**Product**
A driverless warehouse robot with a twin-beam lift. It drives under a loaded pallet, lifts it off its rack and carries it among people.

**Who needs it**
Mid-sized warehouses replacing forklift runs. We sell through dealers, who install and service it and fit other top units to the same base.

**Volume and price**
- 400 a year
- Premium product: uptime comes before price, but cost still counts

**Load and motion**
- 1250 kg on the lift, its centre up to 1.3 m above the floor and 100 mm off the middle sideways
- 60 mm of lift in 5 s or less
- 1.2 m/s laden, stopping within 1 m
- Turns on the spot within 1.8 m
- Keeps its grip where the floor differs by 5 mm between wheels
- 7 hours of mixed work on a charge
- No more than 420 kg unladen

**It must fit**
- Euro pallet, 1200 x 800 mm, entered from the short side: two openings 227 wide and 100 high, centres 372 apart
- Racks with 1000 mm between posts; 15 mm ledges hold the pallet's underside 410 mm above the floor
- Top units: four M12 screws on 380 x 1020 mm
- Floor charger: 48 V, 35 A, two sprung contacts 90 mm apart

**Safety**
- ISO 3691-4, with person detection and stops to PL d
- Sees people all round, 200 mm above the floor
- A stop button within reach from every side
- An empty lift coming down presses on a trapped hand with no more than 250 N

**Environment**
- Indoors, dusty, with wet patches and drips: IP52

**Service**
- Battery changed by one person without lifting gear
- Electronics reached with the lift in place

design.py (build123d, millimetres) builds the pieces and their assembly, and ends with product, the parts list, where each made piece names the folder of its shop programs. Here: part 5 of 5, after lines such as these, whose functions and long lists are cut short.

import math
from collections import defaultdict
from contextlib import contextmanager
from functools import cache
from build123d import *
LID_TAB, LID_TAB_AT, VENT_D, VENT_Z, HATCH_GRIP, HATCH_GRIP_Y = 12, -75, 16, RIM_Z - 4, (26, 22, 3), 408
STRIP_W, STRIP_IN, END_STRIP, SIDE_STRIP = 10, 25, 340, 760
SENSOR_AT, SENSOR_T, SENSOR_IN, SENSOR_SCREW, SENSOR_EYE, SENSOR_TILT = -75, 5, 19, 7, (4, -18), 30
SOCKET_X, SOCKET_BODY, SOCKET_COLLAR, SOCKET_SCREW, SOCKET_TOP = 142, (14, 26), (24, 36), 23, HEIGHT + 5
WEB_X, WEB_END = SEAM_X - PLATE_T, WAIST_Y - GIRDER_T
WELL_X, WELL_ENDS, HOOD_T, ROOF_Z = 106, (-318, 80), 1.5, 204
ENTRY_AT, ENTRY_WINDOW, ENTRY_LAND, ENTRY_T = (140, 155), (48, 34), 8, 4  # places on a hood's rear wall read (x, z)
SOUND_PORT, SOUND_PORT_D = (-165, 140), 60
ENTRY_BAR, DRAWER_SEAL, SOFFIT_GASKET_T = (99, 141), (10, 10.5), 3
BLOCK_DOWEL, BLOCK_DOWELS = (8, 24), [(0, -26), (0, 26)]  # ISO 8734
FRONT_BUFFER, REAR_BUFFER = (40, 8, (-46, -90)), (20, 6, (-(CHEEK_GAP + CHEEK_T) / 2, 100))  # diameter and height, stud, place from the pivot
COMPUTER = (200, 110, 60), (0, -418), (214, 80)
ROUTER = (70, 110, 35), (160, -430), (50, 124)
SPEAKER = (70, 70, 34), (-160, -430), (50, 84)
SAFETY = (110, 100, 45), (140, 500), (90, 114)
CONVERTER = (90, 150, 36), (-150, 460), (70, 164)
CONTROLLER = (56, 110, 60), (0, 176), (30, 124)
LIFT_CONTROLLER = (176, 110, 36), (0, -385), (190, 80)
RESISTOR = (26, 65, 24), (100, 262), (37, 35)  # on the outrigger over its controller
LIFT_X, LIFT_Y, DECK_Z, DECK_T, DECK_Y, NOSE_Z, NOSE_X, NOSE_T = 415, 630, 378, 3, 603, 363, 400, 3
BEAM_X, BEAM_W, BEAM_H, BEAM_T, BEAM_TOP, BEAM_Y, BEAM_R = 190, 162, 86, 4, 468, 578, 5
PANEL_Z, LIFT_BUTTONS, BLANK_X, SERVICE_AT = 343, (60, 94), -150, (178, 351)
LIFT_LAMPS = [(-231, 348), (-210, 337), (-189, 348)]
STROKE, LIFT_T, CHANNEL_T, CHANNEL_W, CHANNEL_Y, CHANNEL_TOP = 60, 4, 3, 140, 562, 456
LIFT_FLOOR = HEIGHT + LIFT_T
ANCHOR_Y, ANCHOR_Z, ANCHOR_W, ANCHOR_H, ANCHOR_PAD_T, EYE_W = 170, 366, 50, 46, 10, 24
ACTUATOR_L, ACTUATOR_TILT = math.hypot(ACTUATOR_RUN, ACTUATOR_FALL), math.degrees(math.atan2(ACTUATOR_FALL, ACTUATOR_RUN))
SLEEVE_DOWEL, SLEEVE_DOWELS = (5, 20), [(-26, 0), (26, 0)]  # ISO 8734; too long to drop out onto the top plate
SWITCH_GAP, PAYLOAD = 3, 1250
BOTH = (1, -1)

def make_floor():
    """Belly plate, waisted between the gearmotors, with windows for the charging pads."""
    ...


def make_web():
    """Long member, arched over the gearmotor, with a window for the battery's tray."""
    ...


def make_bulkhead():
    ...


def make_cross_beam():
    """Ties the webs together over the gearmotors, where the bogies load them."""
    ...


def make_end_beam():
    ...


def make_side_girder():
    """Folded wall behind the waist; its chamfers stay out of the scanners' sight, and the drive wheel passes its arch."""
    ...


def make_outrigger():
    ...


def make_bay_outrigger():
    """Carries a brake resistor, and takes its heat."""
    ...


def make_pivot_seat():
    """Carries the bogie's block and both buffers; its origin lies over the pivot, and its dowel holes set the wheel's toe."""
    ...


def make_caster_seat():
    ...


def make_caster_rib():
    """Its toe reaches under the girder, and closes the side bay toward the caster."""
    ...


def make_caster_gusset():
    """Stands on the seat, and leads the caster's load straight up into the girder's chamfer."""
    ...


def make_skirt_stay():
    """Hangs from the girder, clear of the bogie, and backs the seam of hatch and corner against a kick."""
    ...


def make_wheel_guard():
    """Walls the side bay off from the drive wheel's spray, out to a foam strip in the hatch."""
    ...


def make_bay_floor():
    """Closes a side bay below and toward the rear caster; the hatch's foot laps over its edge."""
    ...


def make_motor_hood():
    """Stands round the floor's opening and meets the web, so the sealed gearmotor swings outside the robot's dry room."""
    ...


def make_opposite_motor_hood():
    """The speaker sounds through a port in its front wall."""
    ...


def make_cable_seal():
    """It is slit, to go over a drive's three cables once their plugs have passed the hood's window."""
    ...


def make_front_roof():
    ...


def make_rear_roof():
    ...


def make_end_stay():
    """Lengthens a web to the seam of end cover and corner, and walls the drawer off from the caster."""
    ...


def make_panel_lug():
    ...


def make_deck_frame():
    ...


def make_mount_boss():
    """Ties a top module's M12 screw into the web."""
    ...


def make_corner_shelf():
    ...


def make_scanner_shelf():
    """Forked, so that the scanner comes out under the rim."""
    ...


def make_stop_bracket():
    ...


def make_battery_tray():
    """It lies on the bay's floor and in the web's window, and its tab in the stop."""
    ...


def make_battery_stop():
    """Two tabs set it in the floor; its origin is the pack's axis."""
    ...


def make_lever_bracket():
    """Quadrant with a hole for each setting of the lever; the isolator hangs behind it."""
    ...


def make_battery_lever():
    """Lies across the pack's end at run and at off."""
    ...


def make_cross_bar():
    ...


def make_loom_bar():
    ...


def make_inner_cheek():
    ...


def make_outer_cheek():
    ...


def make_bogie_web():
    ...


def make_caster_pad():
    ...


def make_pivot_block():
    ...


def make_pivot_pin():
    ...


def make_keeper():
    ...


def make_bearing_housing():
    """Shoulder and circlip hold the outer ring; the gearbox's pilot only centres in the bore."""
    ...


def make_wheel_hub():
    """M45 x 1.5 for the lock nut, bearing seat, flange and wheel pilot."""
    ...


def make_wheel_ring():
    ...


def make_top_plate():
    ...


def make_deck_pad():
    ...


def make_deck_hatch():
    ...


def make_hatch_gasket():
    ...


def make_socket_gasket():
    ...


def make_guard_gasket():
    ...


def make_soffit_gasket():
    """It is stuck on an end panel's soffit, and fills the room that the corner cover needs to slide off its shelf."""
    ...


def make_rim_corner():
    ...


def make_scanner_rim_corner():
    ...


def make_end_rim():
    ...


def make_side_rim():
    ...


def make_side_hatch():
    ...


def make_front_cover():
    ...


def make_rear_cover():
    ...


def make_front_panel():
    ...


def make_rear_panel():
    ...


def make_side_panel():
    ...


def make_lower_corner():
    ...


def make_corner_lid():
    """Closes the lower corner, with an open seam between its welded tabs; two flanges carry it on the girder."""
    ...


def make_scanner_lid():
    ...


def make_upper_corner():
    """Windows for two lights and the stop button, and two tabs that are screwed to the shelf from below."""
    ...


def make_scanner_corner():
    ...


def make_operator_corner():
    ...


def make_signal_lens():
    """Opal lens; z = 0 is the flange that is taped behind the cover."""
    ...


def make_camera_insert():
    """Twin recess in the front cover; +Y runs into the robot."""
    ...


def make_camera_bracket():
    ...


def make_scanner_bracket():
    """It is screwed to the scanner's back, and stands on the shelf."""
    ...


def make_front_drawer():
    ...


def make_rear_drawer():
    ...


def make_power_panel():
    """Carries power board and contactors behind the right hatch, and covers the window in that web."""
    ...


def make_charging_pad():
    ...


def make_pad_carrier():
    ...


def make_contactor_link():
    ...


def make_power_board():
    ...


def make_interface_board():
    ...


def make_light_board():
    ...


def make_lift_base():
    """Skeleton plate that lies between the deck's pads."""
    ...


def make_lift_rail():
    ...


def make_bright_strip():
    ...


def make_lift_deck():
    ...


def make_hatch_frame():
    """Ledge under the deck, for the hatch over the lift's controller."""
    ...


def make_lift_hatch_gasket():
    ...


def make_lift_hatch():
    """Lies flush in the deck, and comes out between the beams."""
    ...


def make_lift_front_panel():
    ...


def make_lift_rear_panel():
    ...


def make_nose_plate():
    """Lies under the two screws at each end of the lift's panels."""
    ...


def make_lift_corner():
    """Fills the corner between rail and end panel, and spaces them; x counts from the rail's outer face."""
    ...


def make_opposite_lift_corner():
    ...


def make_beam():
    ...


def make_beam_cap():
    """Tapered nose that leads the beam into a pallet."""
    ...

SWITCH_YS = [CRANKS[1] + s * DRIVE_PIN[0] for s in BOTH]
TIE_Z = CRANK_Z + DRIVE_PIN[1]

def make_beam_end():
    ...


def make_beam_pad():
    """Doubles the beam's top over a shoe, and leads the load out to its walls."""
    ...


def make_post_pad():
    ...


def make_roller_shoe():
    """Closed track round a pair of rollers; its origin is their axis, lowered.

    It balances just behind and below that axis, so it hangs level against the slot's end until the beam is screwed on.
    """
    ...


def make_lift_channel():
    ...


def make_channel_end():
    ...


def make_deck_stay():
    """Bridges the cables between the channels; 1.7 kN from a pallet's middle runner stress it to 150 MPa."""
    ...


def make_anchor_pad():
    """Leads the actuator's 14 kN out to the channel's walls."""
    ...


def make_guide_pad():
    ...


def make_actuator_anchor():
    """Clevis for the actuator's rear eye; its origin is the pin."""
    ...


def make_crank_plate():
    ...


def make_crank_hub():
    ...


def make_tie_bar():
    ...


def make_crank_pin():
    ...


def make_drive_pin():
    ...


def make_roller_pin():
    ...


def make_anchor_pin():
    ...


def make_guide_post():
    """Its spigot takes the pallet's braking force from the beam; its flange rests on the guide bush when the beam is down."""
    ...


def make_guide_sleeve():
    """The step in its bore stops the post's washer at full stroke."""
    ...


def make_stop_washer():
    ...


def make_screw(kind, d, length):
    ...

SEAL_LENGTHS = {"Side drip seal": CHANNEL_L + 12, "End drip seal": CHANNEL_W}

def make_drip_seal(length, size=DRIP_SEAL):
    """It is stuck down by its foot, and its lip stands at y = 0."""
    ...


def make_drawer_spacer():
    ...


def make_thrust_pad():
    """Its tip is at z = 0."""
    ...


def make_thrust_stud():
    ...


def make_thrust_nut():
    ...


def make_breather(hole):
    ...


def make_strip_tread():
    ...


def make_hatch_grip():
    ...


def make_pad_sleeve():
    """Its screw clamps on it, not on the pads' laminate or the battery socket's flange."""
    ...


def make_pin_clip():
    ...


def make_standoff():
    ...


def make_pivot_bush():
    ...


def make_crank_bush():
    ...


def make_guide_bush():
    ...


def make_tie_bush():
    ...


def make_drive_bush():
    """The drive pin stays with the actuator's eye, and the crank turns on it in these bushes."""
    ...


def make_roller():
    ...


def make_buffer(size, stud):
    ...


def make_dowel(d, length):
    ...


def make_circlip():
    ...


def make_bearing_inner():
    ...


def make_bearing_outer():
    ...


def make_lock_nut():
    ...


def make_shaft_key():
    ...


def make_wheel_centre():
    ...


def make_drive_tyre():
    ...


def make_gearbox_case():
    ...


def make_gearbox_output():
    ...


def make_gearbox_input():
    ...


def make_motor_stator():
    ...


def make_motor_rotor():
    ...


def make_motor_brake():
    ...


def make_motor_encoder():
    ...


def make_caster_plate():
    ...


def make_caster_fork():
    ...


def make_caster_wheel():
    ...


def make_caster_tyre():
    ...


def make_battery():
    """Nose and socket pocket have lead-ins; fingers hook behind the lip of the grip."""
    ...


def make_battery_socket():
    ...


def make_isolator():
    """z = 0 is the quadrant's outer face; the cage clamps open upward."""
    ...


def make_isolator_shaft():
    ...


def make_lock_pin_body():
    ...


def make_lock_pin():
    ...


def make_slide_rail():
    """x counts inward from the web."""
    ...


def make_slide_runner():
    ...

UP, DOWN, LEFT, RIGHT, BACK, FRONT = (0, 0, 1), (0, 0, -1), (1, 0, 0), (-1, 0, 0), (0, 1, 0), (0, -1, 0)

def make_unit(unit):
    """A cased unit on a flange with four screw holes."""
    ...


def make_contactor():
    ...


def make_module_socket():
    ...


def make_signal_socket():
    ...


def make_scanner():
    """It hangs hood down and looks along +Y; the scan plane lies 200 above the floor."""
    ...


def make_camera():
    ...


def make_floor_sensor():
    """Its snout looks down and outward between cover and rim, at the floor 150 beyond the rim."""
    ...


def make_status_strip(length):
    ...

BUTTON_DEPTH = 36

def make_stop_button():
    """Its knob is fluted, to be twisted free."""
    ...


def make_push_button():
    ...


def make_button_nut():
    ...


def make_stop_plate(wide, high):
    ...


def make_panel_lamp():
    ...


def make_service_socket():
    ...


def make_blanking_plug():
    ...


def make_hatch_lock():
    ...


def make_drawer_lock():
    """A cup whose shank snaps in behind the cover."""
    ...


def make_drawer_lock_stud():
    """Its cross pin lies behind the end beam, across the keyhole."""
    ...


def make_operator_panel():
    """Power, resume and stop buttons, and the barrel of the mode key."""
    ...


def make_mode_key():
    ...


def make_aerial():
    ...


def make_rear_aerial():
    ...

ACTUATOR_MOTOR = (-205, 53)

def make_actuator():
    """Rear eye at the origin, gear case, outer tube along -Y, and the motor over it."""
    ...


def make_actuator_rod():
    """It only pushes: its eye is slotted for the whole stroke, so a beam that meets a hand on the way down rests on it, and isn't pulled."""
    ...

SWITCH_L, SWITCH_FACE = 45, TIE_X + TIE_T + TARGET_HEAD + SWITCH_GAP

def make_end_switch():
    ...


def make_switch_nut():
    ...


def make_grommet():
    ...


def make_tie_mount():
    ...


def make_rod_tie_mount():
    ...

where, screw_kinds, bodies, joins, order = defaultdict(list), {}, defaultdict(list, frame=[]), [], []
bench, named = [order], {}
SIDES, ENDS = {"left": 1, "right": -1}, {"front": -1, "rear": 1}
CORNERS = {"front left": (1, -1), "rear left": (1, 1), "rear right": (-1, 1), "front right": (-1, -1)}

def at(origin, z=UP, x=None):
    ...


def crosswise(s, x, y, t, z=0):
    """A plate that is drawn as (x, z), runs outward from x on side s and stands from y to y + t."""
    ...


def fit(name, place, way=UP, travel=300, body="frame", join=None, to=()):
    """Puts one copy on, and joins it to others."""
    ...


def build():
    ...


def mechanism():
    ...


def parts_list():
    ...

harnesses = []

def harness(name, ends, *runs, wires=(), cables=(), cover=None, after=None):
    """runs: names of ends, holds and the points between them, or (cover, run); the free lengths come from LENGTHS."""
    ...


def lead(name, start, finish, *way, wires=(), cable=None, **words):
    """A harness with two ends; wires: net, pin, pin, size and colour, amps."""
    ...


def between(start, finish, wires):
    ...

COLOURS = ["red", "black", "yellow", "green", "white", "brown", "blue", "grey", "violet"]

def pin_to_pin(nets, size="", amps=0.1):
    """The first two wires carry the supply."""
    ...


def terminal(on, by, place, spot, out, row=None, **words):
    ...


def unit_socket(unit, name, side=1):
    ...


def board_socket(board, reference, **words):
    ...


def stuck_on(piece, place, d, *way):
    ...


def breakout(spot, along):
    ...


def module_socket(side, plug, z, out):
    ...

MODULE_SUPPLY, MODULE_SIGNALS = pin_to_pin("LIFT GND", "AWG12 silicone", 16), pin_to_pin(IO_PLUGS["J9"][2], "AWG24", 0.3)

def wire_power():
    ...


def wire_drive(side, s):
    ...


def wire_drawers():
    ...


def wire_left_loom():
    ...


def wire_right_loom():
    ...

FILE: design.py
def wire_base():
    wire_power()
    for side, s in SIDES.items():
        wire_drive(side, s)
    wire_drawers()
    wire_left_loom()
    wire_right_loom()
    for s, hood in zip(BOTH, ("Motor hood-1", "Opposite motor hood-1")):
        fit("Cable seal", crosswise(s, ENTRY_AT[0], WELL_ENDS[1] + HOOD_T, ENTRY_T, ENTRY_AT[1]), [(0, 0, 60), (0, 80, 0), (0, 0, 200)], join="glue", to=[hood])
    for corner in CORNERS:
        for which in ("end", "side"):
            sensor, seat = named[corner, which, "sensor"]
            lead(f"{corner.capitalize()} {which} sensor", terminal(sensor, "lead", seat, (0, -SENSOR_IN - 5, SENSOR_T / 2), FRONT, LEFT),
                 board_socket(named[corner, which, "light"], "J2"), tuple((seat * Pos(0, -58, -16)).position), wires=pin_to_pin("+5V GND NEAR", "AWG24"), after="@top plate")


def wire_lift():
    here = Pos()
    tied = lambda x, d, *ys: [stuck_on("Lift base-1", Pos(x, y, LIFT_FLOOR), d, (0, 0, 20), (-x / 4, -5, 0)) for y in ys]
    lead("Lift supply", unit_socket(LIFT_CONTROLLER, "supply"), module_socket("right", "Mega-Fit 2x1", SOCKET_TOP, UP), *tied(-94, 8, -195, -85), (-120, -8, 358),
         wires=MODULE_SUPPLY)
    back = lambda on, by, x, z, depth: terminal(on, by, here, (x, depth - LIFT_Y, z), BACK, UP, pitch=3.5 if by == "ferrule" else 2)
    # Both channels of the stop loop pass the controller by, and end on the button's own contacts.
    ends = {"base": module_socket("left", "Micro-Fit 2x4", SOCKET_TOP, UP), "ctl": unit_socket(LIFT_CONTROLLER, "signals"),
            "stop": back(named["lift", "stop"], "ferrule", 0, PANEL_Z, BUTTON_DEPTH - 1)}
    first, fork = tied(94, 4.8, -85, -195)
    beside = [stuck_on("Lift channel-1", at((BEAM_X - CHANNEL_W / 2, y, z), RIGHT, UP), 3.4, (-10, 0, 0)) for y, z in ((-310, 350), (-450, 348))]
    harness("Lift signals", ends, ["base", (120, -8, 352), first, fork], [fork, "ctl"], [fork, *beside, (80, -505, 334), (20, -540, 336), "stop"], cover="twisted",
            wires=between("base", "ctl", MODULE_SIGNALS[:4]) + between("base", "stop", [[net, pin, n, *rest] for n, (net, pin, _, *rest) in enumerate(MODULE_SIGNALS[4:], 1)]))

    ends, runs, cables, forks = {"ctl": unit_socket(LIFT_CONTROLLER, "switches")}, [], [], breakout((0, 335, 345), BACK)
    for side, s in SIDES.items():
        motor = Pos(s * BEAM_X, ANCHOR_Y, ANCHOR_Z) * Rot(ACTUATOR_TILT, 0, 0)
        lead(f"{side.capitalize()} actuator lead", terminal(named[side, "actuator"][0], "lead", motor, (0, *ACTUATOR_MOTOR), FRONT), unit_socket(LIFT_CONTROLLER, f"{side} actuator"),
             (s * 160, -80, 402), (s * 122, -120, 360), *tied(s * 111, 7.5, -205), wires=pin_to_pin("M+ M- HALL+ HALL- HALL_A HALL_B", "AWG18", 8), cover="sleeve")
        for state, y in zip(("down", "up"), SWITCH_YS):
            name = f"{side} {state}"
            ends[name] = terminal(named[side, state], "lead", here, (s * (BEAM_X - SWITCH_FACE - SWITCH_L), y, TIE_Z), (-s, 0, 0))
            runs.append([forks, name])
            cores = [[net, str(3 * len(cables) + n), str(n), colour, 0.1]
                     for n, (net, colour) in enumerate((("+24V_LIFT", "brown"), ("GND", "blue"), (name.upper().replace(" ", "_"), "black")), 1)]
            cables.append({"kind": "3x0.14 cable", "d": 3, "from": "ctl", "to": name, "cores": cores})
    harness("Lift switches", ends, ["ctl", *tied(0, 7.2, -255, -170, -85, 85, 185, 285), forks], *runs, cables=cables)

    ends = {"ctl": unit_socket(LIFT_CONTROLLER, "panel"),
            **{name: back(f"Push button-{n}", "ferrule", x, PANEL_Z, BUTTON_DEPTH) for n, (name, x) in enumerate(zip(("raise", "lower"), LIFT_BUTTONS), 1)},
            "service": back("Service socket-1", "lead", *SERVICE_AT, 20),
            **{f"lamp{n}": back(f"Panel lamp-{n}", "lead", *place, 20) for n, place in enumerate(LIFT_LAMPS, 1)}}
    pins = [(name.upper() + sign, f"{name}.{n}") for name in list(ends)[1:] for n, sign in enumerate("+-", 1)]
    middle, lamps = breakout((0, -510, PANEL_Z), FRONT), breakout((-150, -580, PANEL_Z), RIGHT)
    harness("Lift panel", ends, ["ctl", middle], *[[middle, name] for name in ("raise", "lower")], [middle, (90, -550, 346), (150, -578, 350), "service"],
            [middle, (-90, -572, PANEL_Z), lamps], *[[lamps, f"lamp{n}"] for n in (1, 2, 3)],
            wires=[[net, f"ctl.{n + 1}", pin, f"AWG24 {COLOURS[n % 8]}", 0.1] for n, (net, pin) in enumerate(pins)])


if __name__ == "__main__":
    build()
    assembly = Compound(children=[
        where["Floor"][0] * make_floor(),  # Floor-1
        where["Battery tray"][0] * make_battery_tray(),  # Battery tray-1
        where["Battery stop"][0] * make_battery_stop(),  # Battery stop-1
        where["Lever bracket"][0] * make_lever_bracket(),  # Lever bracket-1
        *[place * make_web() for place in where["Web"]],  # Web
        *[place * make_bulkhead() for place in where["Bulkhead"]],  # Bulkhead
        where["Cross beam"][0] * make_cross_beam(),  # Cross beam-1
        *[place * make_cross_bar() for place in where["Cross bar"]],  # Cross bar
        *[place * make_loom_bar() for place in where["Loom bar"]],  # Loom bar
        *[place * make_pivot_seat() for place in where["Pivot seat"]],  # Pivot seat
        *[place * make_outrigger() for place in where["Outrigger"]],  # Outrigger
        *[place * make_bay_outrigger() for place in where["Bay outrigger"]],  # Bay outrigger
        *[place * make_caster_seat() for place in where["Caster seat"]],  # Caster seat
        *[place * make_caster_rib() for place in where["Caster rib"]],  # Caster rib
        *[place * make_caster_gusset() for place in where["Caster gusset"]],  # Caster gusset
        *[place * make_side_girder() for place in where["Side girder"]],  # Side girder
        *[place * make_end_beam() for place in where["End beam"]],  # End beam
        *[place * make_scanner_shelf() for place in where["Scanner shelf"]],  # Scanner shelf
        *[place * make_stop_bracket() for place in where["Stop bracket"]],  # Stop bracket
        *[place * make_skirt_stay() for place in where["Skirt stay"]],  # Skirt stay
        *[place * make_end_stay() for place in where["End stay"]],  # End stay
        *[place * make_corner_shelf() for place in where["Corner shelf"]],  # Corner shelf
        *[place * make_panel_lug() for place in where["Panel lug"]],  # Panel lug
        where["Deck frame"][0] * make_deck_frame(),  # Deck frame-1
        *[place * make_mount_boss() for place in where["Mount boss"]],  # Mount boss
        *[place * make_grommet() for place in where["Grommet"]],  # Grommet
        where["Pad carrier"][0] * make_pad_carrier(),  # Pad carrier-1
        *[place * make_charging_pad() for place in where["Charging pad"]],  # Charging pad
        *[place * make_pad_sleeve() for place in where["Pad sleeve"]],  # Pad sleeve
        where["Battery socket"][0] * make_battery_socket(),  # Battery socket-1
        *[place * make_end_switch() for place in where["End switch"]],  # End switch
        *[place * make_switch_nut() for place in where["Switch nut"]],  # Switch nut
        where["Power panel"][0] * make_power_panel(),  # Power panel-1
        *[place * make_standoff() for place in where["Standoff"]],  # Standoff
        where["Power board"][0] * make_power_board(),  # Power board-1
        *[place * make_contactor() for place in where["Contactor"]],  # Contactor
        where["Contactor link"][0] * make_contactor_link(),  # Contactor link-1
        *[place * make_unit(CONTROLLER) for place in where["Motor controller"]],  # Motor controller
        *[place * make_unit(RESISTOR) for place in where["Brake resistor"]],  # Brake resistor
        *[place * make_slide_runner() for place in where["Slide runner"]],  # Slide runner
        *[place * make_slide_rail() for place in where["Slide rail"]],  # Slide rail
        *[place * make_drawer_spacer() for place in where["Drawer spacer"]],  # Drawer spacer
        *[place * make_drip_seal(2 * WEB_X, DRAWER_SEAL) for place in where["Drawer seal"]],  # Drawer seal
        where["Front drawer"][0] * make_front_drawer(),  # Front drawer-1
        where["Computer"][0] * make_unit(COMPUTER),  # Computer-1
        where["Router"][0] * make_unit(ROUTER),  # Router-1
        where["Speaker"][0] * make_unit(SPEAKER),  # Speaker-1
        where["Camera insert"][0] * make_camera_insert(),  # Camera insert-1
        *[place * make_camera() for place in where["Camera"]],  # Camera
        *[place * make_camera_bracket() for place in where["Camera bracket"]],  # Camera bracket
        where["Rear drawer"][0] * make_rear_drawer(),  # Rear drawer-1
        where["Safety controller"][0] * make_unit(SAFETY),  # Safety controller-1
        where["Converter"][0] * make_unit(CONVERTER),  # Converter-1
        where["Interface board"][0] * make_interface_board(),  # Interface board-1
        *[place * make_wheel_guard() for place in where["Wheel guard"]],  # Wheel guard
        *[place * make_bay_floor() for place in where["Bay floor"]],  # Bay floor
        where["Motor hood"][0] * make_motor_hood(),  # Motor hood-1
        where["Opposite motor hood"][0] * make_opposite_motor_hood(),  # Opposite motor hood-1
        *[place * make_cable_seal() for place in where["Cable seal"]],  # Cable seal
        *[place * make_front_roof() for place in where["Front roof"]],  # Front roof
        *[place * make_rear_roof() for place in where["Rear roof"]],  # Rear roof
        *[place * make_buffer(*REAR_BUFFER[:2]) for place in where["Buffer"]],  # Buffer
        *[place * make_buffer(*FRONT_BUFFER[:2]) for place in where["Front buffer"]],  # Front buffer
        *[place * make_dowel(*BLOCK_DOWEL) for place in where["Block dowel"]],  # Block dowel
        *[place * make_circlip() for place in where["Circlip"]],  # Circlip
        *[place * make_inner_cheek() for place in where["Inner cheek"]],  # Inner cheek
        *[place * make_bogie_web() for place in where["Bogie web"]],  # Bogie web
        *[place * make_outer_cheek() for place in where["Outer cheek"]],  # Outer cheek
        *[place * make_caster_pad() for place in where["Caster pad"]],  # Caster pad
        *[place * make_pivot_block() for place in where["Pivot block"]],  # Pivot block
        *[place * make_pivot_bush() for place in where["Pivot bush"]],  # Pivot bush
        *[place * make_pivot_pin() for place in where["Pivot pin"]],  # Pivot pin
        *[place * make_keeper() for place in where["Keeper"]],  # Keeper
        *[place * make_bearing_housing() for place in where["Bearing housing"]],  # Bearing housing
        *[place * make_bearing_outer() for place in where["Bearing outer"]],  # Bearing outer
        *[place * make_bearing_inner() for place in where["Bearing inner"]],  # Bearing inner
        *[place * make_wheel_hub() for place in where["Wheel hub"]],  # Wheel hub
        *[place * make_lock_nut() for place in where["Lock nut"]],  # Lock nut
        *[place * make_gearbox_case() for place in where["Gearbox case"]],  # Gearbox case
        *[place * make_gearbox_output() for place in where["Gearbox output"]],  # Gearbox output
        *[place * make_gearbox_input() for place in where["Gearbox input"]],  # Gearbox input
        *[place * make_motor_stator() for place in where["Motor stator"]],  # Motor stator
        *[place * make_motor_rotor() for place in where["Motor rotor"]],  # Motor rotor
        *[place * make_motor_brake() for place in where["Motor brake"]],  # Motor brake
        *[place * make_motor_encoder() for place in where["Motor encoder"]],  # Motor encoder
        *[place * make_shaft_key() for place in where["Shaft key"]],  # Shaft key
        *[place * make_caster_tyre() for place in where["Caster tyre"]],  # Caster tyre
        *[place * make_caster_plate() for place in where["Caster plate"]],  # Caster plate
        *[place * make_caster_fork() for place in where["Caster fork"]],  # Caster fork
        *[place * make_caster_wheel() for place in where["Caster wheel"]],  # Caster wheel
        *[place * make_drive_tyre() for place in where["Drive tyre"]],  # Drive tyre
        *[place * make_wheel_centre() for place in where["Wheel centre"]],  # Wheel centre
        *[place * make_wheel_ring() for place in where["Wheel ring"]],  # Wheel ring
        where["Module socket"][0] * make_module_socket(),  # Module socket-1
        where["Signal socket"][0] * make_signal_socket(),  # Signal socket-1
        *[place * make_stop_plate(30, 46) for place in where["Stop plate"]],  # Stop plate
        *[place * make_stop_button() for place in where["Stop button"]],  # Stop button
        *[place * make_button_nut() for place in where["Button nut"]],  # Button nut
        where["Operator panel"][0] * make_operator_panel(),  # Operator panel-1
        where["Aerial"][0] * make_aerial(),  # Aerial-1
        where["Top plate"][0] * make_top_plate(),  # Top plate-1
        *[place * make_scanner_rim_corner() for place in where["Scanner rim corner"]],  # Scanner rim corner
        *[place * make_rim_corner() for place in where["Rim corner"]],  # Rim corner
        *[place * make_end_rim() for place in where["End rim"]],  # End rim
        *[place * make_side_rim() for place in where["Side rim"]],  # Side rim
        *[place * make_floor_sensor() for place in where["Floor sensor"]],  # Floor sensor
        *[place * make_deck_pad() for place in where["Deck pad"]],  # Deck pad
        *[place * make_hatch_gasket() for place in where["Hatch gasket"]],  # Hatch gasket
        *[place * make_socket_gasket() for place in where["Socket gasket"]],  # Socket gasket
        *[place * make_deck_hatch() for place in where["Deck hatch"]],  # Deck hatch
        *[place * make_scanner() for place in where["Scanner"]],  # Scanner
        *[place * make_scanner_bracket() for place in where["Scanner bracket"]],  # Scanner bracket
        *[place * make_scanner_corner() for place in where["Scanner corner"]],  # Scanner corner
        *[place * make_signal_lens() for place in where["Signal lens"]],  # Signal lens
        *[place * make_light_board() for place in where["Light board"]],  # Light board
        where["Operator corner"][0] * make_operator_corner(),  # Operator corner-1
        where["Mode key"][0] * make_mode_key(),  # Mode key-1
        where["Upper corner"][0] * make_upper_corner(),  # Upper corner-1
        where["Front panel"][0] * make_front_panel(),  # Front panel-1
        *[place * make_status_strip(END_STRIP) for place in where["End status strip"]],  # End status strip
        *[place * make_side_panel() for place in where["Side panel"]],  # Side panel
        *[place * make_status_strip(SIDE_STRIP) for place in where["Side status strip"]],  # Side status strip
        where["Rear panel"][0] * make_rear_panel(),  # Rear panel-1
        where["Breather"][0] * make_breather(VENT_D),  # Breather-1
        where["Sound membrane"][0] * make_breather(SOUND_PORT_D),  # Sound membrane-1
        *[place * make_tie_mount() for place in where["Tie mount"]],  # Tie mount
        *[place * make_rod_tie_mount() for place in where["Rod tie mount"]],  # Rod tie mount
        *[place * make_scanner_lid() for place in where["Scanner lid"]],  # Scanner lid
        *[place * make_lower_corner() for place in where["Lower corner"]],  # Lower corner
        *[place * make_corner_lid() for place in where["Corner lid"]],  # Corner lid
        where["Battery"][0] * make_battery(),  # Battery-1
        where["Battery lever"][0] * make_battery_lever(),  # Battery lever-1

        where["Thrust pad"][0] * make_thrust_pad(),  # Thrust pad-1
        where["Thrust stud"][0] * make_thrust_stud(),  # Thrust stud-1
        where["Thrust nut"][0] * make_thrust_nut(),  # Thrust nut-1
        where["Isolator"][0] * make_isolator(),  # Isolator-1
        where["Isolator shaft"][0] * make_isolator_shaft(),  # Isolator shaft-1
        *[place * make_guard_gasket() for place in where["Guard gasket"]],  # Guard gasket
        *[place * make_soffit_gasket() for place in where["Soffit gasket"]],  # Soffit gasket
        where["Rear aerial"][0] * make_rear_aerial(),  # Rear aerial-1
        where["Lock pin"][0] * make_lock_pin(),  # Lock pin-1
        where["Lock pin body"][0] * make_lock_pin_body(),  # Lock pin body-1
        *[place * make_side_hatch() for place in where["Side hatch"]],  # Side hatch
        *[place * make_hatch_lock() for place in where["Hatch lock"]],  # Hatch lock
        *[place * make_hatch_grip() for place in where["Hatch grip"]],  # Hatch grip
        where["Front cover"][0] * make_front_cover(),  # Front cover-1
        *[place * make_drawer_lock() for place in where["Drawer lock"]],  # Drawer lock
        *[place * make_drawer_lock_stud() for place in where["Drawer lock stud"]],  # Drawer lock stud
        where["Rear cover"][0] * make_rear_cover(),  # Rear cover-1
        where["Lift base"][0] * make_lift_base(),  # Lift base-1
        *[place * make_dowel(*SLEEVE_DOWEL) for place in where["Sleeve dowel"]],  # Sleeve dowel
        *[place * make_post_pad() for place in where["Post pad"]],  # Post pad
        *[place * make_lift_channel() for place in where["Lift channel"]],  # Lift channel
        *[place * make_anchor_pad() for place in where["Anchor pad"]],  # Anchor pad
        *[place * make_guide_pad() for place in where["Guide pad"]],  # Guide pad
        *[place * make_channel_end() for place in where["Channel end"]],  # Channel end
        *[place * make_deck_stay() for place in where["Deck stay"]],  # Deck stay
        where["Lift controller"][0] * make_unit(LIFT_CONTROLLER),  # Lift controller-1
        *[place * make_drip_seal(SEAL_LENGTHS["Side drip seal"]) for place in where["Side drip seal"]],  # Side drip seal
        *[place * make_drip_seal(SEAL_LENGTHS["End drip seal"]) for place in where["End drip seal"]],  # End drip seal
        *[place * make_actuator_anchor() for place in where["Actuator anchor"]],  # Actuator anchor
        *[place * make_actuator() for place in where["Actuator"]],  # Actuator
        *[place * make_actuator_rod() for place in where["Actuator rod"]],  # Actuator rod
        *[place * make_anchor_pin() for place in where["Anchor pin"]],  # Anchor pin
        *[place * make_pin_clip() for place in where["Pin clip"]],  # Pin clip
        *[place * make_crank_hub() for place in where["Crank hub"]],  # Crank hub
        *[place * make_crank_plate() for place in where["Crank plate"]],  # Crank plate
        *[place * make_crank_bush() for place in where["Crank bush"]],  # Crank bush
        *[place * make_drive_bush() for place in where["Drive bush"]],  # Drive bush
        *[place * make_roller() for place in where["Roller"]],  # Roller
        *[place * make_roller_pin() for place in where["Roller pin"]],  # Roller pin
        *[place * make_tie_bar() for place in where["Tie bar"]],  # Tie bar
        *[place * make_tie_bush() for place in where["Tie bush"]],  # Tie bush
        *[place * make_drive_pin() for place in where["Drive pin"]],  # Drive pin
        *[place * make_crank_pin() for place in where["Crank pin"]],  # Crank pin
        *[place * make_roller_shoe() for place in where["Roller shoe"]],  # Roller shoe
        *[place * make_guide_sleeve() for place in where["Guide sleeve"]],  # Guide sleeve
        *[place * make_guide_bush() for place in where["Guide bush"]],  # Guide bush
        *[place * make_guide_post() for place in where["Guide post"]],  # Guide post
        *[place * make_stop_washer() for place in where["Stop washer"]],  # Stop washer
        *[place * make_lift_rail() for place in where["Lift rail"]],  # Lift rail
        *[place * make_opposite_lift_corner() for place in where["Opposite lift corner"]],  # Opposite lift corner
        *[place * make_lift_corner() for place in where["Lift corner"]],  # Lift corner
        where["Lift rear panel"][0] * make_lift_rear_panel(),  # Lift rear panel-1
        where["Lift front panel"][0] * make_lift_front_panel(),  # Lift front panel-1
        where["Lift stop plate"][0] * make_stop_plate(66, 28),  # Lift stop plate-1
        *[place * make_push_button() for place in where["Push button"]],  # Push button
        *[place * make_panel_lamp() for place in where["Panel lamp"]],  # Panel lamp
        where["Blanking plug"][0] * make_blanking_plug(),  # Blanking plug-1
        where["Service socket"][0] * make_service_socket(),  # Service socket-1
        where["Lift deck"][0] * make_lift_deck(),  # Lift deck-1
        where["Hatch frame"][0] * make_hatch_frame(),  # Hatch frame-1
        where["Lift hatch gasket"][0] * make_lift_hatch_gasket(),  # Lift hatch gasket-1
        where["Lift hatch"][0] * make_lift_hatch(),  # Lift hatch-1
        *[place * make_bright_strip() for place in where["Bright strip"]],  # Bright strip
        *[place * make_strip_tread() for place in where["Strip tread"]],  # Strip tread
        *[place * make_nose_plate() for place in where["Nose plate"]],  # Nose plate
        *[place * make_beam() for place in where["Beam"]],  # Beam
        *[place * make_beam_end() for place in where["Beam end"]],  # Beam end
        *[place * make_beam_pad() for place in where["Beam pad"]],  # Beam pad
        *[place * make_beam_cap() for place in where["Beam cap"]],  # Beam cap
        *[place * make_screw("Button", 3, 6) for place in where["Button screw M3x6"]],  # Button screw M3x6
        *[place * make_screw("Button", 3, 12) for place in where["Button screw M3x12"]],  # Button screw M3x12
        *[place * make_screw("Button", 4, 6) for place in where["Button screw M4x6"]],  # Button screw M4x6
        *[place * make_screw("Button", 4, 8) for place in where["Button screw M4x8"]],  # Button screw M4x8
        *[place * make_screw("Button", 5, 8) for place in where["Button screw M5x8"]],  # Button screw M5x8
        *[place * make_screw("Button", 5, 10) for place in where["Button screw M5x10"]],  # Button screw M5x10
        *[place * make_screw("Button", 5, 12) for place in where["Button screw M5x12"]],  # Button screw M5x12
        *[place * make_screw("Button", 5, 20) for place in where["Button screw M5x20"]],  # Button screw M5x20
        *[place * make_screw("Button", 5, 40) for place in where["Button screw M5x40"]],  # Button screw M5x40
        *[place * make_screw("Cap", 3, 8) for place in where["Cap screw M3x8"]],  # Cap screw M3x8
        *[place * make_screw("Cap", 4, 8) for place in where["Cap screw M4x8"]],  # Cap screw M4x8
        *[place * make_screw("Cap", 4, 10) for place in where["Cap screw M4x10"]],  # Cap screw M4x10
        *[place * make_screw("Cap", 4, 12) for place in where["Cap screw M4x12"]],  # Cap screw M4x12
        *[place * make_screw("Cap", 5, 10) for place in where["Cap screw M5x10"]],  # Cap screw M5x10
        *[place * make_screw("Cap", 5, 16) for place in where["Cap screw M5x16"]],  # Cap screw M5x16
        where["Cap screw M6x8"][0] * make_screw("Cap", 6, 8),  # Cap screw M6x8-1
        *[place * make_screw("Cap", 6, 10) for place in where["Cap screw M6x10"]],  # Cap screw M6x10
        *[place * make_screw("Cap", 6, 16) for place in where["Cap screw M6x16"]],  # Cap screw M6x16
        *[place * make_screw("Cap", 8, 30) for place in where["Cap screw M8x30"]],  # Cap screw M8x30
        *[place * make_screw("Cap", 8, 55) for place in where["Cap screw M8x55"]],  # Cap screw M8x55
        *[place * make_screw("Cap", 10, 16) for place in where["Cap screw M10x16"]],  # Cap screw M10x16
        *[place * make_screw("Cap", 10, 20) for place in where["Cap screw M10x20"]],  # Cap screw M10x20
        *[place * make_screw("Cap", 10, 30) for place in where["Cap screw M10x30"]],  # Cap screw M10x30
        *[place * make_screw("Cap", 10, 40) for place in where["Cap screw M10x40"]],  # Cap screw M10x40
        *[place * make_screw("Cap", 12, 35) for place in where["Cap screw M12x35"]],  # Cap screw M12x35
        *[place * make_screw("Countersunk", 3, 8) for place in where["Countersunk screw M3x8"]],  # Countersunk screw M3x8
        *[place * make_screw("Countersunk", 4, 12) for place in where["Countersunk screw M4x12"]],  # Countersunk screw M4x12
        *[place * make_screw("Countersunk", 4, 16) for place in where["Countersunk screw M4x16"]],  # Countersunk screw M4x16
        *[place * make_screw("Countersunk", 5, 16) for place in where["Countersunk screw M5x16"]],  # Countersunk screw M5x16
        *[place * make_screw("Countersunk", 5, 25) for place in where["Countersunk screw M5x25"]],  # Countersunk screw M5x25
        *[place * make_screw("Countersunk", 6, 16) for place in where["Countersunk screw M6x16"]],  # Countersunk screw M6x16
        *[place * make_screw("Set", 10, 10) for place in where["Set screw M10x10"]],  # Set screw M10x10
        *[place * make_screw("Tapping", 2.9, 9.5) for place in where["Tapping screw 2.9x9.5"]],  # Tapping screw 2.9x9.5
        *[place * make_screw("Tapping", 4.2, 16) for place in where["Tapping screw 4.2x16"]],  # Tapping screw 4.2x16
    ])
    up, down = ({f"{side} lift": height for side in SIDES} for height in (STROKE, 0))
    trailing = {f"{corner} swivel": 180 * sx for corner, (sx, _) in CORNERS.items()}
    product = {
        "name": "Warehouse mobile robot with twin-beam pallet lift",
        "yearly": 400,
        "pieces": parts_list(),
        "bodies": bodies,
        "joins": joins,
        **mechanism(),
        "harnesses": harnesses,
        "order": order,
        # The beams come down by their weight alone. The scanners' fields must be clear for that, by hand too:
        # the two buttons only ask for a move, and the contactors stay open until the operator has stepped back.
        "tools": [{"on": named[side, "beam"], "at": (s * BEAM_X, 0, BEAM_TOP), "payload_kg": PAYLOAD / 2} for side, s in SIDES.items()],
        # Lowered for travel, a pallet stands on the bright strips, and its middle runner sags onto the deck.
        "carries": [*[{"on": [named[side, piece] for side in SIDES], "newtons": round(PAYLOAD * 9.81)} for piece in ("beam", "bright strip")],
                    {"on": [named["lift deck"]], "newtons": 3400}],
        # It drives under a pallet, lifts it off its rack, backs out and lowers it for travel.
        "show": [{"light": True, "seconds": 0.5}, {"move": {"roll": 700}, "seconds": 1.5}, {"move": up, "seconds": 4},
                 {"move": {"roll": 600, **trailing}, "seconds": 0.6}, {"move": {"roll": 0}, "seconds": 1.2}, {"move": down, "seconds": 4}],
        "spec": {"size": [1350, 910, BEAM_TOP], "grams": 375000, "volts": 48, "ip": 52, "run_hours": 7},
    }
